We've got a chance to supply a big robot builder with the motor for one of their axes: a 400 W brushless AC servo motor with a built-in encoder and two flying leads, 50,000 a year. They reopen the price every year, so I want works cost under 75 euros from the start. We're motor makers, but our casting dies and moulds only open and shut, with no side slides, and we have nobody to wind coils by hand.

It has to give 1.3 N m at 3,000 rpm all day, 3.8 N m peak and 5,000 rpm top speed from a 200 V class drive. The shaft takes 245 N sideways at half its length and 98 N along it, either way. The drive feeds the encoder 5 V and wants 2,500 pulses a turn, an index and commutation signals. Air is 0 to 40 C, and the motor sits on a 250 x 250 x 6 mm aluminium plate. The body must be IP65; the connectors hang inside the machine's covers.

Their machine fixes the front end: 60 mm square flange, pilot 50 h7 and 3 mm high, four 4.5 mm holes on a 70 mm circle, plain shaft 14 h6 standing out 30 mm. Behind the face there's 140 mm of length. Stay inside the 60 mm square, except on the lead side, where rigid parts may reach 50 mm from the shaft's axis. Keep it under 1.6 kg without the leads. Each lead needs at least 150 mm free and ends in a free-hanging circular plastic connector with pins: shell 17, 14-way, for the encoder and shell 13, 9-way, for power. People will pick the motor up by a lead, so it must survive that.

**Design reasoning**

**What the brief asks of the motor**

At 3,000 rpm, 1.3 N m is 1.3 × 314 = 408 W. The worst shaft load is 245 N, 15 mm ahead of the mounting face, with 98 N of thrust. Heat matters as much as torque: the motor runs continuously, and its only large cooler is the customer's plate. Lifting by a lead means 1.36 kg × 9.8 = 13 N; I take 40 N to allow for a jerk.

**Twelve teeth, wound one at a time**

The 60 mm square leaves room for a 54 mm core. I give it a 33 mm bore and a 45 mm stack. The rotor is 32.2 mm over its band, so the air gap is 0.4 mm. Rated torque is 1.3 / 0.0161 = 81 N at the rotor's surface, spread over 4,550 mm²: 18 kPa, and 52 kPa at peak, reasonable for neodymium magnets.

A distributed winding would run smoothly, but its end turns would stand out about 15 mm at each end. Coils on single teeth need 4.6 mm. The extra 21 mm would bring the body to about 144 mm, over the limit, so each of the twelve teeth gets its own coil, facing eight poles.

Nobody can wind by hand, and a closed ring leaves only 0.56 mm between neighbouring coils, too little for a winding nozzle. The core is therefore a chain. Each 0.5 mm sheet is sheared behind its slots down to a 0.54 mm hinge, and right through at one seam. Opened straight, it gives the nozzle a lane of 2 to 5 mm. Then it is rolled shut and welded. Moulded PBT insulators cover the tooth ends, polyester liners the sides, and resin fills the ends. A four-layer ring board links the coils.

Each coil has 48 turns of 0.53 mm wire, four in series a phase. I estimate 0.52 N m per ampere cold and 0.48 warm, still to be tested. Back EMF at 5,000 rpm is then 0.52 / 3 × 524 × √3 = 157 V between lines, under the drive's 200 V; the inductive drop on top is still to be worked out. Allowing for drag and saturation, rated torque needs about 2.8 A warm and peak torque about 8.3 A; the power contacts carry 13 A.

**A rotor from two equal halves**

Twelve teeth and eight poles cog 24 times a turn. Two core halves, offset by half a period, 7.5 degrees, work against each other. Skewed magnets would do the same but cost more. Both halves come from one sintering tool: a dog on each face enters a pit in the other and sets the offset. Eight magnets sit between ribs on each half, under an aramid band. The end collars are drilled for balance.

**Getting the heat out**

At 2.8 A, with about 2.3 ohms a phase when warm, copper loses 3 × 2.8² × 2.3 = 54 W. With iron and friction I count on 75 W. The plate's two faces, 0.125 m² at 10 W/m²K, rise 75 / 1.25 = 60 K, so the body reaches about 100 C and the winding perhaps 110 C.

The shell is therefore aluminium throughout the heat path. A single deep casting would need over a millimetre of draft along the stator, all to be turned away. I use a 6063 extrusion, about 2.6 mm thick round the barrel and with the screw holes already in it, between two A380 die castings. That suits the price better than turning housings from bar.

The core is 0.08 mm larger than the frame's 54 mm bore. At 140 C the frame grows 0.15 mm and drops over it. At 100 C, aluminium outgrows steel by 0.05 mm, and 0.03 mm of grip remains nominally. If tolerances use that up, the retaining compound holds peak torque at only 0.02 MPa of shear.

**Bearings that pass through the stator**

A 6202 sits in the front bracket and a 6001 at the rear, 75 mm apart between centres. The front one carries 245 × 100 / 75 = 327 N, the rear one 82 N. Only the front one locates the shaft, between shoulders and circlips. The rear one slides against a 40 N wave washer, so the housing can expand.

With thrust and washer together, 138 N, the front bearing's equivalent load is about 440 N. A 7.65 kN rating gives (7,650 / 440)³ million turns, about 29,000 h at 3,000 rpm.

The stator's terminal blocks leave a 29.2 mm opening. The 28 mm rear bearing passes through it already on the shaft; a 6002, at 32 mm, would not.

The shaft is C45, ground; the hardening it needs under the seal isn't in the model yet. Its highest nominal bending stress is about 19 MPa, in the relief under the front bearing's rear edge. Even trebled by the notch, 57 MPa is far below C45's fatigue limit of about 250.

**An encoder gap that survives heat and thrust**

A disc of 2,500 lines at 13.5 mm radius has a pitch of 0.034 mm, and its shadow blurs within a very small gap. I use 625 lines, 0.136 mm apart, and a sensor that multiplies by four. It accepts a gap of 0.5 to 1.1 mm. At 5,000 rpm it puts out 208 kHz and is rated for 500.

Five lengths, each held to 0.05 mm, alone scatter by 0.25 mm either way, and use moves the gap by another 0.36 mm: about 0.86 mm in all, against a window of 0.6. Tolerances alone will not do. Each motor gets a shim under the disc's hub, picked in steps of 0.05 mm, to set 0.75 mm. Temperature, wobble and the shim's step then close it to 0.62 mm, and the same causes, with thrust toward the rear, open it to 1.04 mm at most.

The hub slides on a plain 8 mm seat and is clamped by an M3 screw at any angle, which sets the commutation.

**Keeping water out and leads in**

O-rings of 52 × 1 mm seal both frame joints, each squeezed from 1 to 0.8 mm. The shaft seal is fluoro rubber, since it runs at 3.9 m/s beside a hot bracket. Both covers have gaskets.

The power lead enters through a moulded PBT cover on the rear bracket. A hexagon ferrule in a pocket takes pull, push and twist. The encoder lead's ferrule is shut into the rear cover by a small plate. The dies have no slides, so that slanted seat and the rear bracket's wire slot are machined.

The power cores run unbroken to the ring board, with enough slack to solder them while the bracket stands off. The earth core has its own lug and screw.

**Order of assembly and service**

The front bearing goes into its bracket, then the finished rotor into the bearing. The stator slides over the rotor, the power cores are soldered, and four M3 × 80 screws from the flange pull frame and brackets together. They enter the rear bracket's threads by 8.5 mm; the cover's screws enter the same holes from behind. Then come shaft seal, lead cover, encoder and rear cover. The seal and encoder can be replaced, though a new encoder must be shimmed and set again. The potted winding cannot be repaired.

**Check against the brief**

- Torque, peak and top speed: to be tested; the sums above support them.
- Shaft loads: met for the shaft's stress and the bearings' fatigue. The brackets, the circlips and grease life at 100 C are to be tested.
- Encoder: 4 × 625 = 2,500 pulses and index at 5 V, met by the sensor and disc. The line driver and the chip for the serial commutation signal aren't drawn yet; the encoder board needs them. The gap, estimated at 0.62 to 1.04 mm, is to be tested hot and under thrust; only 0.06 mm is left at its upper limit.
- Front interface: met for flange, pilot and holes, drawn to the sizes given. Missed for the shaft: it is 14 mm over only 25.6 of its 30 mm, then widens to 15 for the seal. Shaft and seal must change to 14 mm, unless the buyer agrees to the step.
- Length: met, 123.5 of 140 mm. Lead side: met, 42.6 of 50 mm from the axis, at the power lead cover. The other sides stay inside the square, the body by 0.1 mm.
- Mass: met, 1.36 kg against 1.6.
- Leads: met, about 190 mm free for power and 215 mm for the encoder against 150, with the connectors asked for.
- Lifting by a lead: to be tested at the crimped ferrules.
- IP65: to be tested; it covers the body, not the connectors.
- Continuous running in 40 C air: to be tested. The encoder's 105 C plug and the nitrile seals are near their limits. That stays open: they must give way to a hotter-rated plug and fluoro rubber unless the test shows a margin.
- Works cost: not costed; it must be worked out at 50,000 a year against the 75 euros. The extrusion, castings without slides, equal rotor halves and machine-wound chain serve it. Gauging a shim for every motor works against it.

design.py (build123d, millimetres) builds the pieces and their assembly, and ends with product, the parts list, where each made piece names the folder of its shop programs. Its other words: bodies: what moves as one, the first standing still; joins: how the copies of a body hold; joints: a tree, each at 0 in the pose drawn; cables: drawn only; order: each copy with the way it comes from, and how far; show: about six seconds of the product at work; stands: false if it is held, hung or bolted down; mounted: what a wall, door or bench holds; part_of: the larger machine; in_place: wound, tied or threaded where it sits; carries: the load of its use; yearly: how many are made in a year; spec: the ratings, loads, sizes and flows of such a product; drives: what moves each axis; tools: tool points with their payload; tolerances: datums, sizes and fits that matter, by piece. Part 1 of 3:

FILE: design.py
"""AC servo motor, 400 W, 1.3 N m at 3,000 rpm, with a 60 mm flange, an optical encoder and two flying leads.

The motor's pieces are built along z, which runs from the mounting face to the rear; +y is the side of the leads.
"""
import functools
import math

from build123d import *


# Mounting face: 60 mm servo flange, pilot 50 h7, shaft 14 h6
FLANGE, FLANGE_T, FLANGE_CORNER, FLANGE_BLEND = 60, 7, 6.5, 1.2
PILOT_D, PILOT_H = 50, 3
BOLT_CIRCLE, BOLT_HOLE = 70, 4.5
OUTPUT_D, OUTPUT_L = 14, 30

# Body: a round barrel with four lobes for the tie screws
LENGTH, FRONT_L, FRAME_L, REAR_L = 123.5, 20, 55, 19
LENGTH_BAND = 0.05  # plus or minus, in each piece from the front bearing to the encoder's platform and to the disc's step
BODY_R, FRAME_R, LOBE_R, FACET_ANGLE = 29.8, 29.6, 3.1, 44
FRAME_LINE_ANGLE, FRAME_LINE_R, FRAME_LINE_DEPTH = 15, 1.5, 0.05  # a faint groove along each side of the frame
TIE_R, TIE_ANGLE = 29.5, 25
TIE_X, TIE_Y = TIE_R * math.sin(math.radians(TIE_ANGLE)), TIE_R * math.cos(math.radians(TIE_ANGLE))
TIES = [(TIE_X, TIE_Y), (-TIE_X, TIE_Y), (-TIE_X, -TIE_Y), (TIE_X, -TIE_Y)]
TOP = TIE_Y + LOBE_R
M3, M3_CORE, M3_CLEAR, HEAD_ROOM, NOTCH_DEPTH = 3, 2.5, 3.4, 6.4, 3.5
STOCK, DRAFT, CORE_DRAFT, CAST_FILLET = 0.4, 1, 2, 1  # of the die castings
REAR_AT = FRONT_L + FRAME_L
COVER_AT = REAR_AT + REAR_L

# Spigots, with grooves for O-rings 52 x 1
FRAME_BORE, SPIGOT_PLAY, SPIGOT_L, ROOM_R = 54, 0.04, 4, 25.3
ORING_D, ORING_CORD, GROOVE_D, GROOVE_W, GROOVE_FROM = 52, 1, 52.4, 1.4, 1.1
LEAD_IN, LEAD_IN_L, BREAK = 0.3, 0.8, 0.3
LAND_D, LAND_L, LAND_RAMP = 53.3, 0.5, 1  # the stator's stop in the frame

# Bearings 6202 and 6001, seal, circlips DIN 472 and DIN 471, and wave washer
FRONT_BEARING, FRONT_BEARING_AT = (15, 35, 11), 4.5
REAR_BEARING, REAR_BEARING_AT = (12, 28, 8), 81
SEAL, SEAL_AT = (15, 26, 5), -2.5
CLIP_T, CLIP_GROOVE, CLIP_SLOT, CLIP_LUG, CLIP_B, CLIP_HOLE, CLIP_GAP = 1.5, 37, 1.6, 5.4, 3.4, 2.5, 6.8
BEARING_SHIM = (34.9, 25, 0.5)  # DIN 988; one of 0.1 to 1 is picked to take up the end play
COLLAR_AT = FRONT_BEARING_AT + FRONT_BEARING[2]
CLIP_AT = COLLAR_AT + BEARING_SHIM[2]
CLIP_SLOT_AT = CLIP_AT + CLIP_T - CLIP_SLOT
SHAFT_CLIP_T, SHAFT_CLIP_GROOVE, SHAFT_CLIP_SLOT, SHAFT_CLIP_LUG, SHAFT_CLIP_B, SHAFT_CLIP_HOLE, SHAFT_CLIP_GAP = 1, 14.3, 1.1, 3.6, 2.2, 1.7, 3.3
WAVE_OD, WAVE_ID, WAVE_T, WAVE_H, WAVE_PRESS = 27.6, 23, 0.3, 1.4, 0.2  # 3.4 high when free, 40 N as fitted
FRONT_WEB_BORE, WEB_BORE, RELIEF_D, RELIEF_H = 23, 20, 30, 0.5

# Insides of the brackets
FRONT_HUB_R, FRONT_FLOOR, RECESS_R, RECESS_AT = 20.3, 6, (16, 22), 2
REAR_HUB_R, REAR_HUB_AT, REAR_FLOOR = 16.8, 4.5, 16.5
RIB_T, FRONT_RIBS, FRONT_RIB_H, REAR_RIBS, REAR_RIB_H = 2.4, 6, 9, 4, 5
PLATFORM_D, PLATFORM_H = 52.4, 2
EARTH_R, EARTH_ANGLE, EARTH_BOSS_W, EARTH_BOSS_H, LUG_TURN = 21, 202, 7, 2, -110
WIRE_SLOT_W, WIRE_SLOT_L, WIRE_SLOT_R, WIRE_SLOT_AT, GROMMET_T, GROMMET_L, GROMMET_SQUEEZE = 8.6, 8.8, 2.5, 10, 0.8, 5, 0.15
CAP_TAP, CAP_BOSS_R, CAP_BOSS_Y, CAP_BOSS_AT = 4.75, 3.2, 24.9, 2.8

# Stator: a chain core of twelve teeth, 90 sheets
TEETH, FIRST_TOOTH, SHEETS, SHEET_T, STACK_AT = 12, 15, 90, 0.5, 25.5
STACK_L = SHEETS * SHEET_T
STATOR_BORE, SHRINK_FIT, TOOTH_W, SHOE_BACK, SLOT_FLOOR, SLOT_MOUTH, SLOT_CORNER = 33, 0.08, 4.4, 17.3, 23.4, 1.9, 0.3
HINGE_R, HINGE_HOLE, SHEAR_END, SHEAR_W = 26.2, 0.6, 26, 0.02  # the rim outside each hole is the hinge; a shear is drawn as a hairline
SEAM_ANGLE, TONGUE_R, TONGUE, WELD_GROOVE_R = 270, 25.2, 0.5, 27.4  # at the seam the hole opens to the rim, and the weld fills it
DIMPLE_AT, DIMPLE_D, DIMPLE_H = 20.5, 1.6, 0.2
PEG_AT, PEG_D, PEG_L, PEG_HOLE, CLIP_PLAY = 24.25, 1.1, 2, 1.2, 0.05
LINER_T, LINER_BEND, LINER_LAP, LINER_PLAY, LINER_OUT = 0.125, 0.3, 2, 0.02, 1
CHEEK_H, CHEEK_W, SADDLE_H, SADDLE_EDGE = 4.8, 9, 1.5, 0.5
COIL_FROM, COIL_TO, COIL_GAP = SHOE_BACK + LINER_T, SLOT_FLOOR - LINER_T, 4 * LINER_T + 3 * LINER_PLAY
END_TURN, COIL_CORNER, WIRE_D, WRAP_H = 3.1, 3.5, 0.53, 1.2
LINED_W, LINER_L = TOOTH_W + 2 * LINER_T, STACK_L + 2 * LINER_OUT
BLOCK_R, BLOCK_W, BLOCK_Z = 14.6, 7, (0.8, 3.3)  # the terminal block stands clear of the rotor's end
TERMINAL_R, TERMINAL_ANGLE, TERMINAL_D, TERMINAL_L, TERMINAL_DEPTH, TERMINAL_HOLE = 16, 7.5, 0.8, 5.2, 1.7, 1.1
KNURL_RIBS, KNURL_H, KNURL_W, KNURL_L = 4, 0.04, 0.1, 1.1  # on a pin's foot
RESIN_R, RESIN_SKIN, SOLDER_WELL, WELL_DEPTHS = 24.8, (0.4, 1.3), 3.2, (3, 3.8)
RESIN_STEP_R, RESIN_STEP_H = 23, 0.9  # its rear rim steps back from the rear bracket's two bosses
RING_BOARD_R, RING_BOARD_T, PAD_R, PHASE_HOLE = 24.3, 1.2, 21, 1.4
RING_BOARD_AT = STACK_AT + STACK_L + CHEEK_H
TOOTH_ANGLES = [FIRST_TOOTH + k * 360 / TEETH for k in range(TEETH)]
SLOT_ANGLES = [angle - 180 / TEETH for angle in TOOTH_ANGLES]
PHASE_TEETH = (10, 9, 8)  # U, V and W begin opposite the lead

# Rotor: two halves with eight bevelled magnets each, under a band, 0.4 air gap
POLES, MAGNET_ARC, MAGNET_LAND, MAGNET_T, MAGNET_EDGE, MAGNET_L, BAND_T = 8, 38, 28, 2.9, 2.1, 22.4, 0.2
SKEW = 180 / math.lcm(TEETH, POLES)  # half a cogging period, so that the halves cancel each other
CORE_D, CORE_BORE, CORE_PRESS, POLE_RIB_W, POLE_RIB_H, BALANCE_L = 26, 16, 0.04, 1.5, 0.6, 3.5  # pressed on, H7/s6
DOG_R, DOG_D, DOG_H, DOG_PLAY, DOG_DRAFT = 10.5, 1.9, 1, 0.05, 10
SHAFT_COLLAR_D, SHAFT_BACK_D, SHAFT_END_D, JOURNAL_FIT, SLIP_FIT = 19, 15, 8, 0.01, 0.03
SHAFT_STEP_AT, HUB_SHOULDER_AT, SHAFT_END_AT, SHAFT_TAP, SHAFT_DRILL, CENTRE_D = 90, 91, 99, 8.5, 11, 3
RELIEF_W, RELIEF_DEPTH, SEAL_RAMP = 1, 0.2, 1.4
WRAP_T, WRAP_L, WRAP_NOSE, FOLD_L, FOLD_H = 0.4, 24, 4, 15.5, (13, 19.5)

# Encoder
BASE_AT = REAR_AT + REAR_L + PLATFORM_H
BASE_R, BASE_T, BASE_BORE, BASE_PILOT_H, BASE_PLAY = 25.2, 2, 15, 2.5, 0.1
BASE_SCREW_R, BASE_SWING = 22, 8
POST_R, POST_D, POST_H, POST_HOLE, POST_CORE, POST_GRIP = 21, 5.3, 10.5, 1.9, 2.6, 8.5
POSTS = [(POST_R * math.cos(math.radians(a)), POST_R * math.sin(math.radians(a))) for a in (45, 135, 225, 315)]
DETECTOR_W, DETECTOR_Y, DETECTOR_T, DETECTOR_PEGS, DETECTOR_PEG_D, DETECTOR_PLAY = 18, (-9.5, -23), 1, [(-6.8, -13.5), (6.8, -13.5)], 2, 0.1
# The sensor is a phased array: A, /A, B and /B are interleaved on one chip, under its own slit mask. It reads 625 lines of 0.136 and
# multiplies them by four to 2,500 pulses, so it bears 0.2 off the track and a gap of 0.5 to 1.1
TRACK_R, SENSOR, SENSOR_H, DISC_GAP = 13.5, 5, 0.9, 0.75  # the gap as shimmed: warmth closes it, and thrust toward the rear opens it
DISC_D, DISC_T, DISC_SETTING = 32, 1, 0.1  # how far the disc can be moved on its hub to centre the track
HUB_D, HUB_NECK_D, HUB_NECK_L, HUB_SOCKET, HUB_FLATS, HUB_FLATS_L = 14, 8, 6, 8, 7, 2.5
HUB_PLAY = 0.008  # its socket, 8 H6, slides on the shaft's end, 8 g5
HUB_SHIM = (14, 8.06, 0.5)  # DIN 988, between the hub and the shaft's shoulder; a pack of 0.2 to 1.2 is picked to set the disc's gap
SPACER_BORE, SPACER_T, PUSH_RING_D, PUSH_RING_T, PUSH_RING_H, PUSH_RING_GRIP = 8.2, 1, 13, 0.25, 1, 0.08
WASHER, LOCK_WASHER = (7, 3.2, 0.5), (5.6, 3.6, 1)
DUST_R, DUST_T, RETAINER_W, RETAINER_H, LED_HOLE, LED_SEAT = 18.1, 1.1, 6.4, 5.3, 3.25, 4.1
BOARD_T, MAIN_R, MAIN_FLAT, MAIN_HOLE, KEY_HOLE, DUST_SEAL_D = 1.6, 24.4, 19, 2.4, 11, 14
LINK_Y, LINK_PINS, LINK_PITCH, LINK_HOLE, LINK_PIN, LINK_CONTACT, LINK_SOCKET_H, LINK_ENTRY = -21, 9, 1.27, 0.65, 0.4, 0.8, 4.4, 3
SOCKET_Y, SOCKET_WAYS, SOCKET_PITCH, SOCKET_SIZE = 11, 11, 1.25, (17, 4.1, 4.25)  # JST GH, side entry
PLUG_SIZE, PLUG_OUT, PLUG_GRIP, WAY_H = (13.8, 5.7, 2.8), 2.5, 0.04, 2.1
LED_PITCH, LED_LEAD_HOLE = 2.54, 0.9
DETECTOR_AT = BASE_AT + BASE_T
DISC_AT = DETECTOR_AT + DETECTOR_T + SENSOR_H + DISC_GAP
MAIN_AT = DETECTOR_AT + POST_H
HUB_AT = HUB_SHOULDER_AT + HUB_SHIM[2]

# Encoder cover, with its gabled boss for the lead
COVER_L, COVER_WALL, COVER_ROUND, COVER_SEAT = LENGTH - COVER_AT, 2.2, (5.5, 4, 6.5), 118.5 - COVER_AT
COVER_BOSS_R, COVER_STEP = 4, 2.4
REBATE_D, REBATE_H, COVER_GASKET_T, COVER_GASKET_INSET = 61, 1.2, 1.5, 0.3
GABLE_W, GABLE_LEAN, GABLE_FOOT, GABLE_RIDGE, GABLE_SLOPE, GABLE_BACK, GABLE_EDGE = 18, 4, 0.4, 13.5, 30, 38, 0.8
ENCODER_LEAD_D, LEAD_ON_SLOPE = 6.5, 7.6
PLATE_W, PLATE_L, PLATE_T, PLATE_SCREW_X, M2, M2_CORE, M2_CLEAR = 17.4, 14.4, 3, 6.4, 2, 1.6, 2.4
LEAD_HOLE, LEAD_HOLE_L, BUSH_BORE, BUSH_L, BUSH_NECK, PLATE_TAP = 6.8, 11.5, 9, 2, 8, 3.8
BUSH_SQUEEZE, BUSH_GRIP = 0.2, 0.1  # outside and inside
FERRULE_D, FERRULE_L, GLAND_PAD_W, GLAND_PAD_Y = 8.8, 2.3, 9, 27
BUSH_DEPTH = BUSH_L + FERRULE_L

# Power lead cover: x along the motor, z up from its gasket
CAP_AT, CAP_L, CAP_W, CAP_H, CAP_TOP_W, CAP_SKIRT, CAP_WALL, CAP_EDGE = 68, 23.5, 25, 11.6, 10, 2, 1.6, 1.2
CAP_LEAN, CAP_BEVEL = 6, 6
CAP_SCREW_AT, CAP_SCREW_Y, SLEEVE = 11.5, 8.2, (4, 3.2, 4)  # the sleeve takes the screw's force and sets the gasket's gap
POWER_LEAD_D, POWER_LEAD_H, CAP_NOTCH_W = 6, 4.7, 6.2
GASKET_T, GASKET_GAP = 1.5, 1.15  # free and squeezed
CAP_LUG_H = SLEEVE[2] - GASKET_GAP
GRIP_AT, GRIP_L, GRIP_FLATS, GRIP_PLAY, CAP_RIB_T = 2.2, 3.5, 8, 0.1, 1.2  # the hexagon ferrule and its pocket
POWER_BUSH_AT, POWER_BUSH_L, POWER_BUSH_W = 7.4, 2.6, 8.4  # behind the seam between frame and bracket
CAP_ROOM_AT = POWER_BUSH_AT + POWER_BUSH_L + BUSH_SQUEEZE + CAP_RIB_T

# Labels, blank
LABEL_T = 0.1
CAUTION_AT, CAUTION_W, CAUTION_ARC = 42.5, 13, (149, 215)
RATING_AT, RATING_W, RATING_ARC = 1.5, 20, (155, 210)

# Circular plastic connectors (CPC): shell 17 with 15/16-20 UNEF, shell 13 with 3/4-20 UNEF
SHELL_17 = dict(mouth=25, nose=10, flange=31, corners=6, neck=23.8, nut_at=24.5, nut=25.5, cone_at=35, tail=17.5, clamp_at=49.5, clamp=23.5, screws=18.5, arch=13, ribs=12, lead=ENCODER_LEAD_D)
SHELL_13 = dict(mouth=20.5, nose=8.5, flange=25.5, corners=24, neck=19.05, nut_at=23.5, nut=22, cone_at=27, tail=16.5, clamp_at=43.5, clamp=22.5, screws=16, arch=7, ribs=8, lead=POWER_LEAD_D)
SHELL_WALL, SHELL_FLANGE_T, SHELL_THREAD_L, SHELL_PITCH, INSERT_AT, INSERT_L = 1.8, 2.5, 5, 1.27, 12.5, 11
CLAMP_L, CLAMP_GAP, CLAMP_BITE, CLAMP_BAR_H = 4.5, 1, 0.3, 3.5
PIN_D, PIN_L, PIN_BODY, PIN_WAIST_AT, PIN_WAIST_L, PIN_CRIMP_L = 1.6, 7, 2.6, 3, 2, 4
PIN_PITCH = 3.9
SIGNAL_WAYS = [((k - (count - 1) / 2) * PIN_PITCH, (1.5 - row) * PIN_PITCH) for row, count in enumerate((3, 4, 4, 3)) for k in range(count)]  # insert 17-14
POWER_WAYS = [(x * PIN_PITCH, y * PIN_PITCH) for y in (1, 0, -1) for x in (-1, 0, 1)]  # insert 13-9
SIGNAL_PINS, POWER_PINS = SIGNAL_WAYS[:SOCKET_WAYS], [POWER_WAYS[k] for k in (0, 2, 8, 6)]
SIGNAL_CORE_D, POWER_CORE_D = 0.8, 1.5


def sin(degrees):
    return math.sin(math.radians(degrees))


def cos(degrees):
    return math.cos(math.radians(degrees))


def tan(degrees):
    return math.tan(math.radians(degrees))


def polar(radius, degrees):
    return radius * cos(degrees), radius * sin(degrees)


def half_section(points, rounded=(), radius=CAST_FILLET):
    """The half section (r, z) of a round shape; the corners numbered in rounded get the radius."""
    with BuildSketch(Plane.XZ) as section:
        Polygon(*points, align=None)
        if rounded:
            fillet([section.vertices().sort_by_distance((*points[k], 0))[0] for k in rounded], radius)
    return section.sketch


def blind_thread(d, core, depth):
    """A tapped hole down from the origin, drilled 1.5 pitches deeper."""
    drilled = depth + 1.5 * (d - core)
    with BuildPart() as hole:
        revolve(half_section([(0, 0), (d / 2, 0), (d / 2, -depth), (core / 2, -depth), (core / 2, -drilled), (0, -drilled - core / 2 / tan(70))]), Axis.Z)
    return hole.part


def annulus(outside, bore, thickness):
    with BuildPart() as ring:
        with BuildSketch():
            Circle(outside / 2)
            Circle(bore / 2, mode=Mode.SUBTRACT)
        extrude(amount=thickness)
    return ring.part


def barrel(z=0, grow=0, radius=BODY_R, crease=None):
    """The body's outline at z: a circle, and four lobes that join it by tangents or meet it in a crease."""
    r, lobe = radius + grow, LOBE_R + grow
    meets = crease or TIE_ANGLE + math.degrees(math.acos((r - lobe) / TIE_R))
    foot = Vector(r * sin(meets), r * cos(meets))
    reach = foot - Vector(TIE_X, TIE_Y)
    leaves = math.degrees(math.atan2(reach.X, reach.Y) - math.acos(lobe / reach.length))
    shoulder, crown = (TIE_X + lobe * sin(leaves), TIE_Y + lobe * cos(leaves)), (TIE_X, TIE_Y + lobe)
    with BuildSketch(Plane.XY.offset(z)) as outline:
        with BuildLine():
            Line(foot, shoulder)
            RadiusArc(crown, shoulder, lobe)
            mirror(about=Plane.XZ)
            ThreePointArc(foot, (r, 0), (foot.X, -foot.Y))
            mirror(about=Plane.YZ)
            for side in (1, -1):
                Line((-TIE_X, side * crown[1]), (TIE_X, side * crown[1]))
        make_face()
    return outline.sketch


def spigot_profile(face, way):
    """A spigot from its tip to the joint face at z = face; way is the direction in which it points."""
    r = (FRAME_BORE - SPIGOT_PLAY) / 2
    return [(ROOM_R - 1, face + way * SPIGOT_L), (r - LEAD_IN, face + way * SPIGOT_L), (r, face + way * (SPIGOT_L - LEAD_IN_L)), (r, face)]


def groove_section(face, way):
    near, far = face + way * GROOVE_FROM, face + way * (GROOVE_FROM + GROOVE_W)
    return half_section([(GROOVE_D / 2, near), (FRAME_BORE / 2 + 1, near), (FRAME_BORE / 2 + 1, far), (GROOVE_D / 2, far)])


def ribs(count, first, floor, height, way, inner, outer, width=RIB_T):
    """Drafted radial ribs that stand on a pocket's floor."""
    with BuildPart() as part:
        with BuildSketch(Plane.XY.offset(floor - way * 0.5)):
            with PolarLocations((inner + outer) / 2, count, first):
                Rectangle(outer - inner, width)
        extrude(amount=way * (height + 0.5), taper=CORE_DRAFT)
    return part.part


# ---- Front bracket ----

SWING_R = FLANGE * 0.75  # clear of the flange's corners
PILOT_PROFILE = [(SEAL[1] / 2 - 1, -PILOT_H), (PILOT_D / 2 - 0.5, -PILOT_H), (PILOT_D / 2, 0.5 - PILOT_H), (PILOT_D / 2, 0)]
SEAL_PROFILE = [(SEAL[1] / 2 + LEAD_IN, -PILOT_H), (SEAL[1] / 2, LEAD_IN_L - PILOT_H), (SEAL[1] / 2, SEAL_AT + SEAL[2])]
FRONT_SEAT_PROFILE = [(FRONT_BEARING[1] / 2 + 0.5, FRONT_L), (FRONT_BEARING[1] / 2, FRONT_L - 0.5), (FRONT_BEARING[1] / 2, FRONT_BEARING_AT), (RELIEF_D / 2, FRONT_BEARING_AT),
                      (RELIEF_D / 2 - RELIEF_H, FRONT_BEARING_AT - RELIEF_H), (FRONT_WEB_BORE / 2, FRONT_BEARING_AT - RELIEF_H), (FRONT_WEB_BORE / 2, SEAL_AT + SEAL[2])]


@functools.cache
def front_bracket_casting():
    face, joint, slope = -STOCK, FRONT_L + STOCK, tan(CORE_DRAFT)
    nose, tip = -PILOT_H - STOCK, FRONT_L + SPIGOT_L + STOCK
    seat, seal = FRONT_BEARING[1] / 2 - STOCK, SEAL[1] / 2 - STOCK
    with BuildPart() as casting:
        with BuildSketch(Plane.XY.offset(face)):
            Circle(SWING_R)
        extrude(amount=FLANGE_T - face)
        extrude(barrel(FLANGE_T), amount=joint - FLANGE_T, taper=DRAFT)
        fillet(casting.faces().filter_by(Axis.Z).sort_by(Axis.Z)[1].inner_wires()[0].edges(), FLANGE_BLEND)
        with BuildSketch(Plane.XY.offset(face)):
            RectangleRounded(FLANGE, FLANGE, FLANGE_CORNER)
        extrude(amount=FRONT_L + 1, taper=0.7 * DRAFT, mode=Mode.INTERSECT)
        with BuildSketch(Plane.XY.offset(face)):  # pilot
            Circle(PILOT_D / 2 + 1.5 * STOCK)
        extrude(amount=nose - face, taper=CORE_DRAFT)
        with BuildSketch(Plane.XY.offset(joint)):  # spigot
            Circle(FRAME_BORE / 2 + 1.5 * STOCK)
        extrude(amount=tip - joint, taper=CORE_DRAFT)
        room = [(0, tip), (ROOM_R, tip), (ROOM_R - (tip - FRONT_FLOOR) * slope, FRONT_FLOOR), (FRONT_HUB_R + (joint - FRONT_FLOOR) * slope, FRONT_FLOOR), (FRONT_HUB_R, joint),
                (seat + STOCK / 4, joint), (seat - STOCK, FRONT_BEARING_AT + STOCK), (FRONT_WEB_BORE / 2 - STOCK, FRONT_BEARING_AT + STOCK), (FRONT_WEB_BORE / 2 - 1.5 * STOCK, RECESS_AT),
                (seal - STOCK / 2, RECESS_AT), (seal + STOCK / 4, nose), (0, nose)]
        revolve(half_section(room, (2, 3, 6, 9)), Axis.Z, mode=Mode.SUBTRACT)
        recess = [(RECESS_R[0], nose), (RECESS_R[0] + STOCK, RECESS_AT), (RECESS_R[1] - STOCK, RECESS_AT), (RECESS_R[1], nose)]
        revolve(half_section(recess, (1, 2)), Axis.Z, mode=Mode.SUBTRACT)
        add(ribs(FRONT_RIBS, 0, FRONT_FLOOR, FRONT_RIB_H, 1, FRONT_HUB_R - 1, ROOM_R + 1))
    return casting.part


@functools.cache
def make_front_bracket():
    clear = -PILOT_H - 1
    with BuildPart() as bracket:
        add(front_bracket_casting())
        revolve(half_section([*PILOT_PROFILE, (SWING_R, 0), (SWING_R, clear), (PILOT_PROFILE[0][0], clear)]), Axis.Z, mode=Mode.SUBTRACT)
        spigot, beyond = spigot_profile(FRONT_L, 1), FRONT_L + SPIGOT_L + 1
        revolve(half_section([*spigot, (SWING_R, FRONT_L), (SWING_R, beyond), (spigot[0][0], beyond)]), Axis.Z, mode=Mode.SUBTRACT)
        revolve(groove_section(FRONT_L, 1), Axis.Z, mode=Mode.SUBTRACT)
        hub = [(0, FRONT_L + 1), (FRONT_HUB_R + 1, FRONT_L + 1), (FRONT_HUB_R + 1, FRONT_L)]
        revolve(half_section([*hub, *FRONT_SEAT_PROFILE, *SEAL_PROFILE[::-1], (0, -PILOT_H)]), Axis.Z, mode=Mode.SUBTRACT)
        with Locations((0, 0, CLIP_SLOT_AT + CLIP_SLOT / 2)):
            Cylinder(CLIP_GROOVE / 2, CLIP_SLOT, mode=Mode.SUBTRACT)
        with BuildSketch():  # notches for the tie screws' heads
            for x, y in TIES:
                SlotCenterPoint((x, y + math.copysign(HEAD_ROOM / 2, y)), (x, y), HEAD_ROOM)
        extrude(amount=NOTCH_DEPTH, mode=Mode.SUBTRACT)
        with BuildSketch():
            with Locations(*TIES):
                Circle(M3_CLEAR / 2)
            with PolarLocations(BOLT_CIRCLE / 2, 4, 45):
                Circle(BOLT_HOLE / 2)
        extrude(amount=FRONT_L, mode=Mode.SUBTRACT)
    return bracket.part


# ---- Stator frame ----

LAND_AT = STACK_AT - FRONT_L
FRAME_PROFILE = [(FRAME_BORE / 2 + LEAD_IN, FRAME_L), (FRAME_BORE / 2, FRAME_L - LEAD_IN_L), (FRAME_BORE / 2, LAND_AT), (LAND_D / 2, LAND_AT), (LAND_D / 2, LAND_AT - LAND_L),
                 (FRAME_BORE / 2, LAND_AT - LAND_L - LAND_RAMP), (FRAME_BORE / 2, LEAD_IN_L), (FRAME_BORE / 2 + LEAD_IN, 0)]


def frame_outline():
    with BuildSketch() as outline:
        add(barrel(radius=FRAME_R, crease=FACET_ANGLE))
        with Locations(*[polar(FRAME_R + FRAME_LINE_R - FRAME_LINE_DEPTH, angle) for angle in (FRAME_LINE_ANGLE, 180 - FRAME_LINE_ANGLE)]):
            Circle(FRAME_LINE_R, mode=Mode.SUBTRACT)
    return outline.sketch


@functools.cache
def make_stator_frame():
    with BuildPart() as frame:
        extrude(frame_outline(), amount=FRAME_L)
        with Locations(*TIES):
            Hole(M3_CLEAR / 2)
        revolve(half_section([(0, FRAME_L), *FRAME_PROFILE, (0, 0)]), Axis.Z, mode=Mode.SUBTRACT)
    return frame.part


# ---- Rear bracket ----

WAVE_SEAT = REAR_BEARING_AT + REAR_BEARING[2] + WAVE_H - REAR_AT
REAR_SEAT_PROFILE = [(REAR_BEARING[1] / 2 + 0.5, REAR_HUB_AT), (REAR_BEARING[1] / 2, REAR_HUB_AT + 0.5), (REAR_BEARING[1] / 2, WAVE_SEAT), (WEB_BORE / 2, WAVE_SEAT), (WEB_BORE / 2, REAR_L + PLATFORM_H)]
PLATFORM_PROFILE = [(WEB_BORE / 2 - 1, REAR_L + PLATFORM_H), (PLATFORM_D / 2 - BREAK, REAR_L + PLATFORM_H), (PLATFORM_D / 2, REAR_L + PLATFORM_H - BREAK), (PLATFORM_D / 2, REAR_L)]
BASE_SCREWS = [(BASE_SCREW_R, 0), (-BASE_SCREW_R, 0)]
EARTH = polar(EARTH_R, EARTH_ANGLE)
CAP_SCREWS_Z = CAP_AT + CAP_SCREW_AT - REAR_AT


@functools.cache
def rear_bracket_casting():
    joint, back, slope = -STOCK, REAR_L + STOCK, tan(CORE_DRAFT)
    tip, top, hub, seat = -SPIGOT_L - STOCK, REAR_L + PLATFORM_H + STOCK, REAR_HUB_AT - STOCK, REAR_BEARING[1] / 2 - STOCK
    with BuildPart() as casting:
        extrude(barrel(joint), amount=back - joint, taper=DRAFT)
        with BuildSketch(Plane.XY.offset(joint)):  # pad for the power lead cover
            with Locations((0, TOP)):
                Rectangle(2 * TIE_X + 1, 3.5 * STOCK)
        extrude(amount=back - joint, taper=DRAFT)
        with BuildSketch(Plane.XY.offset(joint)):  # spigot
            Circle(FRAME_BORE / 2 + 1.5 * STOCK)
        extrude(amount=tip - joint, taper=CORE_DRAFT)
        with BuildSketch(Plane.XY.offset(back)):  # platform for the encoder
            Circle(PLATFORM_D / 2 + 1.5 * STOCK)
        extrude(amount=top - back, taper=CORE_DRAFT)
        room = [(0, tip), (ROOM_R, tip), (ROOM_R - (REAR_FLOOR - tip) * tan(DRAFT * 1.5), REAR_FLOOR), (REAR_HUB_R + (REAR_FLOOR - hub) * slope, REAR_FLOOR), (REAR_HUB_R, hub),
                (seat + STOCK / 4, hub), (seat - STOCK, WAVE_SEAT - STOCK), (WEB_BORE / 2 - STOCK, WAVE_SEAT - STOCK), (WEB_BORE / 2 - 2 * STOCK, top), (0, top)]
        revolve(half_section(room, (2, 3, 6)), Axis.Z, mode=Mode.SUBTRACT)
        add(ribs(REAR_RIBS, 45, REAR_FLOOR, REAR_RIB_H, -1, REAR_HUB_R - 1, ROOM_R + 1))
        add(ribs(1, EARTH_ANGLE, REAR_FLOOR, EARTH_BOSS_H, -1, REAR_HUB_R - 1, ROOM_R + 1, EARTH_BOSS_W))
        with BuildSketch(Plane.XY.offset(REAR_FLOOR + 0.5)):  # bosses that keep the lead cover's screw holes blind
            with Locations((-CAP_SCREW_Y, CAP_BOSS_Y), (CAP_SCREW_Y, CAP_BOSS_Y)):
                Circle(CAP_BOSS_R)
        extrude(amount=CAP_BOSS_AT - REAR_FLOOR - 0.5, taper=CORE_DRAFT)
    return casting.part


@functools.cache
def make_rear_bracket():
    top = REAR_L + PLATFORM_H
    with BuildPart() as bracket:
        add(rear_bracket_casting())
        spigot, before = spigot_profile(0, -1), -SPIGOT_L - 1
        revolve(half_section([*spigot, (SWING_R, 0), (SWING_R, before), (spigot[0][0], before)]), Axis.Z, mode=Mode.SUBTRACT)
        revolve(groove_section(0, -1), Axis.Z, mode=Mode.SUBTRACT)
        revolve(half_section([*PLATFORM_PROFILE, (SWING_R, REAR_L), (SWING_R, top + 1), (PLATFORM_PROFILE[0][0], top + 1)]), Axis.Z, mode=Mode.SUBTRACT)
        hub = [(0, REAR_HUB_AT - 1), (REAR_HUB_R + 1, REAR_HUB_AT - 1), (REAR_HUB_R + 1, REAR_HUB_AT)]
        revolve(half_section([*hub, *REAR_SEAT_PROFILE, (0, top)]), Axis.Z, mode=Mode.SUBTRACT)
        with BuildSketch():  # M3 for the tie screws and, from behind, the cover screws
            with Locations(*TIES):
                Circle(M3 / 2)
        extrude(amount=REAR_L, mode=Mode.SUBTRACT)
        with BuildSketch(Plane.XY.offset(top)):  # M3 for the encoder base and the earth lug
            with Locations(*BASE_SCREWS, EARTH):
                Circle(M3 / 2)
        extrude(amount=REAR_FLOOR - EARTH_BOSS_H - top, mode=Mode.SUBTRACT)
        pad = Plane.XZ.offset(-TOP)
        with BuildSketch(pad):
            Rectangle(FLANGE, 3 * REAR_L)
        extrude(amount=-1, mode=Mode.SUBTRACT)
        with BuildSketch(pad):  # way for the power cores
            with Locations((0, WIRE_SLOT_AT)):
                RectangleRounded(WIRE_SLOT_W, WIRE_SLOT_L, WIRE_SLOT_R)
        extrude(amount=TOP - ROOM_R + 3, mode=Mode.SUBTRACT)
        with Locations(*[Pos(side * CAP_SCREW_Y, TOP, CAP_SCREWS_Z) * Rot(-90, 0, 0) for side in (-1, 1)]):
            add(blind_thread(M3, M3_CORE, CAP_TAP), mode=Mode.SUBTRACT)
    return bracket.part


# ---- Encoder cover ----

LEAD_SEAT = Plane((0, TOP + LEAD_ON_SLOPE * sin(GABLE_SLOPE), GABLE_FOOT + LEAD_ON_SLOPE * cos(GABLE_SLOPE)), (1, 0, 0), (0, cos(GABLE_SLOPE), -sin(GABLE_SLOPE)))
PLATE_SCREWS = [(-PLATE_SCREW_X, 0), (PLATE_SCREW_X, 0)]
RIDGE_Y = TOP + (GABLE_RIDGE - GABLE_FOOT) * tan(GABLE_SLOPE)


def gable_flanks(length):
    """The prism between the two side walls of the lead boss."""
    low, high = TOP - COVER_WALL, RIDGE_Y + 3
    with BuildPart() as prism:
        with BuildSketch():
            with Locations((0, (low + high) / 2)):
                Trapezoid(GABLE_W, high - low, 90 - GABLE_LEAN)
        extrude(amount=length, taper=DRAFT)
    return prism.part


def gable():
    drop = RIDGE_Y - TOP + 1.5
    with BuildPart() as boss:
        with BuildSketch(Plane.YZ):
            Polygon((TOP - 1.5, GABLE_FOOT), (TOP, GABLE_FOOT), (RIDGE_Y, GABLE_RIDGE), (RIDGE_Y - drop, GABLE_RIDGE + drop / tan(GABLE_BACK)), align=None)
        extrude(amount=GABLE_W, both=True)
        add(gable_flanks(COVER_L), mode=Mode.INTERSECT)
        fillet(boss.edges().filter_by_position(Axis.Y, TOP + 1, RIDGE_Y + 1), GABLE_EDGE)
    return boss.part


@functools.cache
def encoder_cover_casting():
    inset, top_inset, rise = COVER_ROUND
    straight, floor, inner = COVER_L - rise, COVER_L - COVER_WALL, BODY_R - COVER_WALL
    shrink = straight * tan(DRAFT)
    with BuildPart() as room:
        revolve(half_section([(0, 0), (inner, 0), (inner - floor * tan(1.2 * DRAFT), floor), (0, floor)], (2,), inset - 1), Axis.Z)
        for start, end, radius in ((0, COVER_STEP, LOBE_R), (COVER_STEP, floor, COVER_BOSS_R)):  # screw bosses; their lower step is the pilot
            with Locations(*[(x, y, start) for x, y in TIES]):
                Cone(radius, radius + (end - start) * tan(1.5 * DRAFT), end - start, align=(Align.CENTER, Align.CENTER, Align.MIN), mode=Mode.SUBTRACT)
        with BuildSketch(Plane.XY.offset(COVER_STEP)):  # pad under the ferrule's seat
            with Locations((0, GLAND_PAD_Y)):
                Rectangle(GLAND_PAD_W, 2 * COVER_WALL, align=(Align.CENTER, Align.MIN))
        extrude(amount=floor, taper=-1.2 * DRAFT, mode=Mode.SUBTRACT)
    with BuildPart() as casting:
        rim = barrel(0, -shrink, crease=FACET_ANGLE).face()
        loft([barrel(crease=FACET_ANGLE).face(), Pos(0, 0, straight) * rim], ruled=True)
        loft([Pos(0, 0, straight + rise * k) * scale(rim, (1 - inset / BODY_R * narrowing, 1 - top_inset / TOP * narrowing, 1), about=(0, 0, 0), mode=Mode.PRIVATE)
              for k, narrowing in ((0, 0), (0.35, 0.09), (0.65, 0.29), (0.87, 0.6), (1, 1))])
        add(gable())
        add(room.part, mode=Mode.SUBTRACT)
        with Locations(*[(x, y, COVER_SEAT) for x, y in TIES]):  # recesses for the screws' heads
            Cone(HEAD_ROOM / 2 + 0.1, HEAD_ROOM / 2 + 0.4, rise, align=(Align.CENTER, Align.CENTER, Align.MIN), mode=Mode.SUBTRACT)
    return casting.part


@functools.cache
def make_encoder_cover():
    with BuildPart() as cover:
        add(encoder_cover_casting())
        with Locations(*TIES):
            Hole(M3_CLEAR / 2, COVER_L)
        Hole(REBATE_D / 2, REBATE_H)  # for the gasket; the four lobes outside it seat on metal
        with Locations(LEAD_SEAT):
            CounterBoreHole(LEAD_HOLE / 2, BUSH_BORE / 2, BUSH_DEPTH, LEAD_HOLE_L)
            with Locations(*PLATE_SCREWS):
                add(blind_thread(M2, M2_CORE, PLATE_TAP), mode=Mode.SUBTRACT)
    return cover.part


def make_cover_gasket():
    """It runs out to the body's outline, and passes inside the cover's screws."""
    with BuildPart() as gasket:
        with BuildSketch():
            add(barrel(grow=-COVER_GASKET_INSET, crease=FACET_ANGLE))
            Circle(REBATE_D / 2 - COVER_GASKET_INSET, mode=Mode.INTERSECT)
            Circle(PLATFORM_D / 2 + 0.1, mode=Mode.SUBTRACT)
            with Locations(*TIES):
                Circle(M3_CLEAR / 2, mode=Mode.SUBTRACT)
        extrude(amount=COVER_GASKET_T)
    return gasket.part


def make_lead_plate():
    """It shuts the bush and the ferrule into their seat."""
    with BuildPart() as plate:
        with BuildSketch():
            RectangleRounded(PLATE_W, PLATE_L, 1)
            Circle(BUSH_NECK / 2, mode=Mode.SUBTRACT)
            with Locations(*PLATE_SCREWS):
                Circle(M2_CLEAR / 2, mode=Mode.SUBTRACT)
        extrude(amount=PLATE_T, taper=CORE_DRAFT)
        fillet(plate.faces().sort_by(Axis.Z)[-1].outer_wire().edges(), BREAK)
    return plate.part


def make_encoder_bush():
    """Its body seals in the cover, and its neck lines the plate's hole."""
    bore, body = ENCODER_LEAD_D / 2 - BUSH_GRIP, BUSH_BORE / 2 + BUSH_SQUEEZE
    with BuildPart() as bush:
        revolve(half_section([(bore, -BUSH_L), (body - BREAK, -BUSH_L), (body, 2 * BREAK - BUSH_L), (body, 0), (BUSH_NECK / 2, 0), (BUSH_NECK / 2, PLATE_T + BREAK), (bore, PLATE_T + BREAK)]), Axis.Z)
    return bush.part


def make_encoder_ferrule():
    """Crimped on the jacket. A push seats it on the cover; it is wider than the plate's hole, so a pull only squeezes the bush."""
    return annulus(FERRULE_D, ENCODER_LEAD_D, FERRULE_L)


# ---- Power lead cover ----

CAP_SCREWS = [(CAP_SCREW_AT, -CAP_SCREW_Y), (CAP_SCREW_AT, CAP_SCREW_Y)]
CAP_WINDOW_AT = REAR_AT + WIRE_SLOT_AT - CAP_AT


def cap_body(inset=0):
    """The cover's solid form; with an inset, the room inside it."""
    half, lean, upright = CAP_W / 2, CAP_H * tan(CAP_LEAN), tan(1.5 * DRAFT)
    eaves = CAP_H - CAP_BEVEL
    with BuildPart() as body:
        with BuildSketch(Plane.XZ):
            Polygon((0, 0), (CAP_L, 0), (CAP_L - eaves * upright, eaves), (CAP_L - CAP_BEVEL, CAP_H), (lean, CAP_H), align=None)
            mirror(about=Plane.XZ)
            if inset:
                offset(amount=-inset, kind=Kind.INTERSECTION)
        extrude(amount=CAP_W, both=True)
        with BuildSketch(Plane.YZ):
            Polygon((half, 0), (half - CAP_SKIRT * upright, CAP_SKIRT), (CAP_TOP_W / 2, CAP_H), (-CAP_TOP_W / 2, CAP_H), (CAP_SKIRT * upright - half, CAP_SKIRT), (-half, 0), align=None)
            mirror(about=Plane.XZ)
            if inset:
                offset(amount=-inset, kind=Kind.INTERSECTION)
        extrude(amount=CAP_L, mode=Mode.INTERSECT)
        split(bisect_by=Plane.XY)
        fillet(body.edges().filter_by_position(Axis.Z, 0.1, CAP_H + 1), CAP_EDGE - inset / 4)
    return body.part


def arch(x, width):
    """The outline of a notch over the power lead, open toward the gasket."""
    half = width / 2
    with BuildSketch(Plane.YZ.offset(x)) as outline:
        with BuildLine():
            Polyline((-half, POWER_LEAD_H), (-half - 0.1, 0), (half + 0.1, 0), (half, POWER_LEAD_H))
            ThreePointArc((half, POWER_LEAD_H), (0, POWER_LEAD_H + half), (-half, POWER_LEAD_H))
        make_face()
    return outline.sketch


def screw_bays(z, width, taper):
    """The two bays, open to the sides, in which the cover's screws stand."""
    with BuildPart() as bays:
        with BuildSketch(Plane.XY.offset(z)):
            for x, y in CAP_SCREWS:
                SlotCenterPoint((x, 1.5 * y), (x, y), width)
        extrude(amount=CAP_H, taper=-taper)
    return bays.part


def cap_pocket(x, length, width, depth):
    """A drafted pocket, up from the rim, for a piece of that length on the lead."""
    with BuildPart() as pocket:
        with BuildSketch(Plane.XY.offset(depth)):
            with Locations((x + length / 2, 0)):
                Rectangle(length + GRIP_PLAY, width)
        extrude(amount=-depth, taper=-0.7 * DRAFT)
    return pocket.part


@functools.cache
def make_power_lead_cover():
    """Over the frame it only anchors the lead. The bulkhead with the bush, the screws' bays and the rim behind them
    press the gasket in a closed ring round the wire slot, all on the rear bracket's milled pad."""
    pocket = GRIP_FLATS + GRIP_PLAY
    with BuildPart() as room:
        add(cap_body(CAP_WALL))
        add(screw_bays(0, HEAD_ROOM + 2 * CAP_WALL - 0.6, DRAFT), mode=Mode.SUBTRACT)
        with BuildSketch():
            with Locations((CAP_ROOM_AT, 0)):
                Rectangle(CAP_ROOM_AT - POWER_BUSH_AT + CAP_RIB_T, CAP_W, align=(Align.MAX, Align.CENTER))  # bulkhead
                Rectangle(CAP_ROOM_AT, pocket + 2 * CAP_RIB_T, align=(Align.MAX, Align.CENTER))  # cheeks of the ferrule's pocket
        extrude(amount=CAP_H, taper=-0.7 * DRAFT, mode=Mode.SUBTRACT)
    with BuildPart() as bush_seat:
        add(cap_pocket(POWER_BUSH_AT, POWER_BUSH_L, CAP_W, CAP_H))
        extrude(arch(0, POWER_BUSH_W), amount=CAP_L, mode=Mode.INTERSECT)
    with BuildPart() as cover:
        add(cap_body())
        add(room.part, mode=Mode.SUBTRACT)
        add(screw_bays(CAP_LUG_H, HEAD_ROOM - 0.3, DRAFT), mode=Mode.SUBTRACT)
        extrude(arch(0, CAP_NOTCH_W), amount=CAP_ROOM_AT + 1, mode=Mode.SUBTRACT)
        add(cap_pocket(GRIP_AT, GRIP_L, pocket, POWER_LEAD_H + GRIP_FLATS / 2 / cos(30) + GRIP_PLAY), mode=Mode.SUBTRACT)
        add(bush_seat.part, mode=Mode.SUBTRACT)
        with Locations(*CAP_SCREWS):
            Hole(SLEEVE[0] / 2 + 0.1, CAP_H)
    return cover.part


def make_lead_cover_gasket():
    """Its collar is pressed into the rear bracket's slot as a grommet."""
    with BuildSketch() as slot:
        with Locations((CAP_WINDOW_AT, 0)):
            RectangleRounded(WIRE_SLOT_L, WIRE_SLOT_W, WIRE_SLOT_R)
    with BuildPart() as gasket:
        with BuildSketch():
            with Locations((CAP_L / 2, 0)):
                RectangleRounded(CAP_L, CAP_W, CAP_EDGE)
            with Locations(*CAP_SCREWS):
                Circle(SLEEVE[0] / 2, mode=Mode.SUBTRACT)
        extrude(amount=GASKET_T)
        with BuildSketch():
            add(slot.sketch)
            offset(amount=GROMMET_SQUEEZE)
        extrude(amount=-GROMMET_L)
        chamfer(gasket.edges().group_by(Axis.Z)[0], BREAK)
        with BuildSketch():
            add(slot.sketch)
            offset(amount=-GROMMET_T)
        extrude(amount=GROMMET_L, both=True, mode=Mode.SUBTRACT)
    return gasket.part


def make_power_bush():
    """The cover squeezes it round the lead and down on the gasket."""
    with BuildPart() as bush:
        extrude(arch(0, POWER_BUSH_W + 2 * BUSH_SQUEEZE), amount=POWER_BUSH_L)
        with BuildSketch(Plane.YZ):
            with Locations((0, POWER_LEAD_H)):
                Circle(POWER_LEAD_D / 2 - BUSH_GRIP)
        extrude(amount=POWER_BUSH_L, mode=Mode.SUBTRACT)
    return bush.part


def make_power_ferrule():
    """Crimped to a hexagon on the jacket. The cover's pocket holds it against pull, push and twist."""
    with BuildPart() as ferrule:
        with BuildSketch():
            RegularPolygon(GRIP_FLATS / 2, 6, major_radius=False)
            Circle(POWER_LEAD_D / 2, mode=Mode.SUBTRACT)
        extrude(amount=GRIP_L)
    return ferrule.part


# ---- Stator ----

PHASE_PADS = [polar(PAD_R, SLOT_ANGLES[k]) for k in PHASE_TEETH]
TERMINALS = [polar(TERMINAL_R, side * TERMINAL_ANGLE) for side in (-1, 1)]
HINGE_ANGLES = [angle for angle in SLOT_ANGLES if angle != SEAM_ANGLE]
HINGE_SHEAR = [(SLOT_FLOOR, 0), (SHEAR_END, 0)]
SEAM_SHEAR = [(SLOT_FLOOR, 0), (TONGUE_R - TONGUE, 0), (TONGUE_R, TONGUE), (TONGUE_R + TONGUE, 0), (SHEAR_END, 0)]


def slot_outline():
    """One slot about the x axis, from inside the bore round to the other side: (x, y, corner radius)."""
    half = 180 / TEETH
    on_tooth = lambda along, across: (along * cos(half) + across * sin(half), along * sin(half) - across * cos(half))
    shoe = (SHOE_BACK * sin(half) - SLOT_MOUTH / 2) / cos(half)
    side = [(STATOR_BORE / 2 - 1, SLOT_MOUTH / 2, 0), (*on_tooth(SHOE_BACK, shoe), SLOT_CORNER), (*on_tooth(SHOE_BACK, TOOTH_W / 2), SLOT_CORNER), (*on_tooth(SLOT_FLOOR, TOOTH_W / 2), SLOT_CORNER)]
    return [*side, (SLOT_FLOOR / cos(half), 0, SLOT_CORNER), *[(x, -y, r) for x, y, r in side[::-1]]]


def shear_line(points):
    with BuildSketch() as line:
        Polygon(*[(x, y - SHEAR_W / 2) for x, y in points], *[(x, y + SHEAR_W / 2) for x, y in points[::-1]], align=None)
    return line.sketch

@functools.cache
def make_stator_sheet():
    """A chain of twelve teeth. The yoke is sheared up to a hinge behind eleven slots, and right through, with a tongue, behind the twelfth.
    Dimples interlock the sheets. The stack is opened out straight for winding, rolled up again on a mandrel and welded along its seam."""
    corners = slot_outline()
    with BuildSketch() as slot:
        Polygon(*[(x, y) for x, y, _ in corners[::-1]], align=None)
        fillet(slot.vertices().filter_by_position(Axis.X, STATOR_BORE / 2, FRAME_BORE), SLOT_CORNER)
    with BuildPart() as sheet:
        with BuildSketch():
            Circle((FRAME_BORE + SHRINK_FIT) / 2)
            Circle(STATOR_BORE / 2, mode=Mode.SUBTRACT)
            with PolarLocations(0, TEETH):
                add(slot.sketch, mode=Mode.SUBTRACT)
            with PolarLocations(PEG_AT, TEETH, FIRST_TOOTH):
                Circle(PEG_HOLE / 2, mode=Mode.SUBTRACT)
            with Locations(*[Rot(0, 0, angle) for angle in HINGE_ANGLES]):
                add(shear_line(HINGE_SHEAR), mode=Mode.SUBTRACT)
                with Locations((HINGE_R, 0)):
                    Circle(HINGE_HOLE / 2, mode=Mode.SUBTRACT)
            with Locations(Rot(0, 0, SEAM_ANGLE)):
                add(shear_line(SEAM_SHEAR), mode=Mode.SUBTRACT)
                with Locations(((HINGE_R + WELD_GROOVE_R) / 2, 0)):
                    SlotCenterToCenter(WELD_GROOVE_R - HINGE_R, HINGE_HOLE, mode=Mode.SUBTRACT)
        extrude(amount=SHEET_T)
        for z, mode in ((SHEET_T, Mode.ADD), (0, Mode.SUBTRACT)):
            with BuildSketch(Plane.XY.offset(z)):
                with PolarLocations(DIMPLE_AT, TEETH, FIRST_TOOTH):
                    Circle(DIMPLE_D / 2)
            extrude(amount=DIMPLE_H, mode=mode)
    return sheet.part


def beside_slot(x, distance):
    """The point at x along a tooth that lies so far short of the slot's middle plane."""
    half = 180 / TEETH
    return x, x * tan(half) - distance / cos(half)


def sector(distance, inner, outer):
    """One tooth's share of the ring between two values of x, kept so far from the middle of both slots."""
    near, far = beside_slot(inner, distance), beside_slot(outer, distance)
    with BuildSketch() as share:
        Polygon((inner, -near[1]), (outer, -far[1]), far, near, align=None)
    return share.sketch


def cheeks():
    """The footprints of an insulator's two cheeks, behind the liners' legs and not yet trimmed round; the tooth lies along x."""
    with BuildSketch() as footprints:
        add(sector(CLIP_PLAY, STATOR_BORE / 2 - 1, SHOE_BACK))
        with Locations((SLOT_FLOOR, 0)):
            Rectangle(2, CHEEK_W, align=(Align.MIN, Align.CENTER))
    return footprints.sketch


@functools.cache
def make_tooth_insulator():
    """Two lugs clip over the tips of the tooth's shoe, and a peg enters the yoke."""
    with BuildSketch() as footprints:
        add(cheeks())
        Circle(RESIN_R, mode=Mode.INTERSECT)
        Circle(STATOR_BORE / 2, mode=Mode.SUBTRACT)
    with BuildPart() as insulator:
        with BuildSketch(Plane.YZ.offset(SHOE_BACK - BREAK)) as saddle:
            Trapezoid(TOOTH_W, SADDLE_H, 90 - CORE_DRAFT, align=(Align.CENTER, Align.MIN))
            fillet(saddle.vertices().group_by(Axis.Y)[-1], SADDLE_EDGE)
        extrude(amount=SLOT_FLOOR - SHOE_BACK + 2 * BREAK)
        extrude(footprints.sketch, amount=CHEEK_H, taper=0.7 * DRAFT)
        with BuildSketch():
            add(footprints.sketch)
            add(sector(SLOT_MOUTH / 2 - CLIP_PLAY, STATOR_BORE / 2 - 1, FRAME_BORE / 2), mode=Mode.SUBTRACT)
            with Locations((PEG_AT, 0)):
                Circle(PEG_D / 2)
        extrude(amount=-PEG_L, taper=DRAFT / 2)
        with BuildSketch():  # room for the last sheet's dimple
            with Locations((DIMPLE_AT, 0)):
                Circle(DIMPLE_D / 2 + DIMPLE_H)
        extrude(amount=1.5 * DIMPLE_H, mode=Mode.SUBTRACT)
    return insulator.part


def terminal_block():
    with BuildSketch(Plane.XY.offset(BLOCK_Z[0])) as footprint:
        with Locations((SHOE_BACK - BREAK, 0)):
            Rectangle(SHOE_BACK, BLOCK_W, align=(Align.MAX, Align.CENTER))
        Circle(BLOCK_R, mode=Mode.SUBTRACT)
    return footprint.sketch


@functools.cache
def make_terminal_insulator():
    """The rear insulator: a block on its inner cheek holds two pins, and the coil's ends reach them through two notches."""
    with BuildPart() as insulator:
        add(make_tooth_insulator())
        extrude(terminal_block(), amount=BLOCK_Z[1] - BLOCK_Z[0], taper=DRAFT)
        with BuildSketch(Plane.XY.offset(BLOCK_Z[1])):
            with Locations(*TERMINALS):
                Rectangle(2 * (COIL_FROM - TERMINALS[0][0]), TERMINAL_D + 2 * WIRE_D + LINER_T)
        extrude(amount=CHEEK_H, taper=-DRAFT, mode=Mode.SUBTRACT)
        with BuildSketch(Plane.XY.offset(BLOCK_Z[1])):
            with Locations(*TERMINALS):
                Circle(TERMINAL_D / 2)
        extrude(amount=-TERMINAL_DEPTH, mode=Mode.SUBTRACT)
    return insulator.part


def make_terminal_pin():
    """The ribs on its foot cut into the insulator without spreading it, and its point leads it into the winding board."""
    r = TERMINAL_D / 2
    with BuildPart() as pin:
        revolve(half_section([(0, 0), (r / 2, 0), (r, r / 2), (r, TERMINAL_L - 1.5 * r), (r / 4, TERMINAL_L), (0, TERMINAL_L)]), Axis.Z)
        with BuildSketch(Plane.XY.offset(r)):
            with PolarLocations(r, KNURL_RIBS):
                Rectangle(2 * KNURL_H, KNURL_W)
        extrude(amount=KNURL_L)
    return pin.part


@functools.cache
def make_slot_liner():
    """It sticks to the tooth and stands out past the stack. After winding, its two flaps are folded over the coil and lap each other."""
    flank, coil = TOOTH_W / 2, COIL_GAP / 2
    under, over = coil - LINER_T, coil - LINER_T - LINER_PLAY
    tip, lap = COIL_FROM + LINER_BEND, COIL_FROM + LINER_BEND + LINER_LAP
    heels = [(SHOE_BACK, flank), (SLOT_FLOOR, flank)]
    outside = [beside_slot(lap, over - LINER_T), beside_slot(SHOE_BACK, over - LINER_T), *heels, beside_slot(SLOT_FLOOR, under), beside_slot(tip, under)]
    inside = [beside_slot(tip, coil), beside_slot(COIL_TO, coil), (COIL_TO, LINED_W / 2), (COIL_FROM, LINED_W / 2), beside_slot(COIL_FROM, over), beside_slot(lap, over)]
    with BuildPart() as liner:
        with BuildSketch() as sleeve:
            Polygon(*outside, *inside, align=None)
            fillet(sleeve.vertices().group_by(Axis.Y)[1], LINER_BEND - LINER_T)
            fillet(sleeve.vertices().group_by(Axis.Y)[0], LINER_BEND)
        extrude(amount=LINER_L / 2, both=True)
    return liner.part


def coil_block():
    """The outer form of a coil about the middle of the stack: it widens with the slot, and its two ends are wrapped round the pins."""
    wraps = STACK_L / 2 + BLOCK_Z[1]
    with BuildPart() as block:
        for x in (COIL_FROM, COIL_TO):
            with BuildSketch(Plane.YZ.offset(x)):
                RectangleRounded(2 * beside_slot(x, COIL_GAP / 2)[1], STACK_L + 2 * (SADDLE_H + END_TURN), COIL_CORNER)
        loft()
        with BuildSketch(Plane.YZ.offset(TERMINALS[0][0])):
            with Locations(*[(y, wraps + WRAP_H / 2) for _, y in TERMINALS]):
                Circle(WIRE_D / 2)
        extrude(amount=COIL_FROM + 1 - TERMINALS[0][0])
        with BuildSketch(Plane.XY.offset(wraps)):
            with Locations(*TERMINALS):
                Circle(TERMINAL_D / 2 + WIRE_D)
        extrude(amount=WRAP_H)
    return block.part


@functools.cache
def make_coil():
    """48 turns in six nested layers."""
    with BuildPart() as coil:
        add(coil_block())
        with BuildSketch(Plane.YZ.offset(COIL_FROM)):
            RectangleRounded(LINED_W, STACK_L + 2 * SADDLE_H, SADDLE_EDGE)
        extrude(amount=COIL_TO - COIL_FROM, mode=Mode.SUBTRACT)
        fillet(coil.edges(Select.LAST).filter_by(Plane.YZ), LINER_BEND - LINER_T)
        with Locations(*TERMINALS):
            Hole(TERMINAL_D / 2 + LINER_PLAY, STACK_L)
    return coil.part


@functools.cache
def make_stator_resin():
    """Drawn in under vacuum, it encases the coils' ends, the pins and the winding board, and shuts the slots' mouths."""
    face, bore = STACK_L / 2, STATOR_BORE / 2
    end = face + CHEEK_H
    top = end + RING_BOARD_T + RESIN_SKIN[1]
    with BuildPart() as wound_tooth:
        add(coil_block())
        extrude(cheeks(), amount=end, both=True)
        extrude(Pos(0, 0, face) * terminal_block(), amount=BLOCK_Z[1] - BLOCK_Z[0])
        with Locations(((SHOE_BACK + SLOT_FLOOR) / 2, 0)):  # the saddles
            Box(SLOT_FLOOR - SHOE_BACK, LINED_W, STACK_L + 2 * SADDLE_H)
        with Locations(*[(x, y, face + BLOCK_Z[1] - TERMINAL_DEPTH) for x, y in TERMINALS]):
            Cylinder(TERMINAL_D / 2, TERMINAL_L, align=(Align.CENTER, Align.CENTER, Align.MIN))
    with BuildPart() as resin:
        revolve(half_section([(bore, -end - RESIN_SKIN[0]), (RESIN_R, -end - RESIN_SKIN[0]), (RESIN_R, -face), (bore, -face)]), Axis.Z)
        rim = [(RESIN_R, top - RESIN_STEP_H), (RESIN_STEP_R, top - RESIN_STEP_H), (RESIN_STEP_R, top)]
        revolve(half_section([(bore, face), (RESIN_R, face), *rim, (BLOCK_R, top), (BLOCK_R, face + BLOCK_Z[0]), (bore, face + BLOCK_Z[0])]), Axis.Z)
        with BuildSketch():  # the lined coils
            RegularPolygon(SLOT_FLOOR, TEETH, major_radius=False)
            RegularPolygon(SHOE_BACK, TEETH, major_radius=False, mode=Mode.SUBTRACT)
        extrude(amount=LINER_L / 2, both=True, mode=Mode.SUBTRACT)
        with PolarLocations(0, TEETH, FIRST_TOOTH):
            add(wound_tooth.part, mode=Mode.SUBTRACT)
        with Locations((0, 0, end)):
            add(annulus(2 * RING_BOARD_R, 2 * BLOCK_R, RING_BOARD_T), mode=Mode.SUBTRACT)
        with Locations(*[(x, y, top) for x, y in PHASE_PADS]):  # wells for the cores' soldered ends
            CounterBoreHole(PHASE_HOLE / 2, SOLDER_WELL / 2, *WELL_DEPTHS)
        with BuildSketch() as mouths:
            RegularPolygon(SHOE_BACK, TEETH, major_radius=False)
            Circle(bore, mode=Mode.SUBTRACT)
            with PolarLocations(0, TEETH, FIRST_TOOTH):
                add(sector(SLOT_MOUTH / 2, bore - 1, SLOT_FLOOR), mode=Mode.SUBTRACT)
        extrude(amount=face - PEG_L, both=True)
        with BuildSketch():  # between the insulators' lugs
            add(mouths.sketch)
            with PolarLocations(0, TEETH, FIRST_TOOTH):
                add(sector(CLIP_PLAY, bore - 1, SLOT_FLOOR), mode=Mode.SUBTRACT)
        extrude(amount=face, both=True)
    return resin.part


def make_winding_board():
    with BuildPart() as board:
        with BuildSketch():
            Circle(RING_BOARD_R)
            Circle(BLOCK_R, mode=Mode.SUBTRACT)
            with PolarLocations(0, TEETH, FIRST_TOOTH):
                with Locations(*TERMINALS):
                    Circle(TERMINAL_HOLE / 2, mode=Mode.SUBTRACT)
            with Locations(*PHASE_PADS):
                Circle(PHASE_HOLE / 2, mode=Mode.SUBTRACT)
        extrude(amount=RING_BOARD_T)
    return board.part


# ---- Rotor ----

CORE_AT, CORE_END, CORE_L = STACK_AT - BALANCE_L, STACK_AT + STACK_L + BALANCE_L, STACK_L / 2 + BALANCE_L
OUTPUT_R, FRONT_JOURNAL_R, CORE_SEAT_R = OUTPUT_D / 2, (FRONT_BEARING[0] + JOURNAL_FIT) / 2, (CORE_BORE + CORE_PRESS) / 2
REAR_JOURNAL_R, HUB_SEAT_R = (REAR_BEARING[0] + JOURNAL_FIT) / 2, (SHAFT_END_D - HUB_PLAY) / 2
SEAL_TRACK_R, SHAFT_CLIP_AT = (SEAL[0] - SLIP_FIT) / 2, FRONT_BEARING_AT - SHAFT_CLIP_SLOT  # the bearing passes over the track without touching
SHAFT_FRONT_PROFILE = [(OUTPUT_R - 0.5, -OUTPUT_L), (OUTPUT_R, 0.5 - OUTPUT_L), (OUTPUT_R, -PILOT_H - SEAL_RAMP), (SEAL_TRACK_R, -PILOT_H), (SEAL_TRACK_R, SHAFT_CLIP_AT),
                       (FRONT_JOURNAL_R, FRONT_BEARING_AT), (FRONT_JOURNAL_R, COLLAR_AT), (SHAFT_COLLAR_D / 2 - BREAK, COLLAR_AT), (SHAFT_COLLAR_D / 2, COLLAR_AT + BREAK)]
SHAFT_REAR_PROFILE = [(HUB_SEAT_R - 0.5, SHAFT_END_AT), (HUB_SEAT_R, SHAFT_END_AT - 0.5), (HUB_SEAT_R, HUB_SHOULDER_AT), (REAR_JOURNAL_R - 0.5, HUB_SHOULDER_AT),
                      (REAR_JOURNAL_R, SHAFT_STEP_AT), (REAR_JOURNAL_R, REAR_BEARING_AT), (SHAFT_BACK_D / 2 - BREAK, REAR_BEARING_AT), (SHAFT_BACK_D / 2, REAR_BEARING_AT - BREAK),
                      (SHAFT_BACK_D / 2, CORE_END + SEAL_RAMP), (CORE_SEAT_R, CORE_END), (CORE_SEAT_R, CORE_AT), (SHAFT_COLLAR_D / 2 - BREAK, CORE_AT), (SHAFT_COLLAR_D / 2, CORE_AT - BREAK)]
SHAFT_RELIEFS = [(FRONT_JOURNAL_R, COLLAR_AT - RELIEF_W), (CORE_SEAT_R, CORE_AT), (REAR_JOURNAL_R, REAR_BEARING_AT), (HUB_SEAT_R, HUB_SHOULDER_AT)]  # run-outs for the grinding wheel
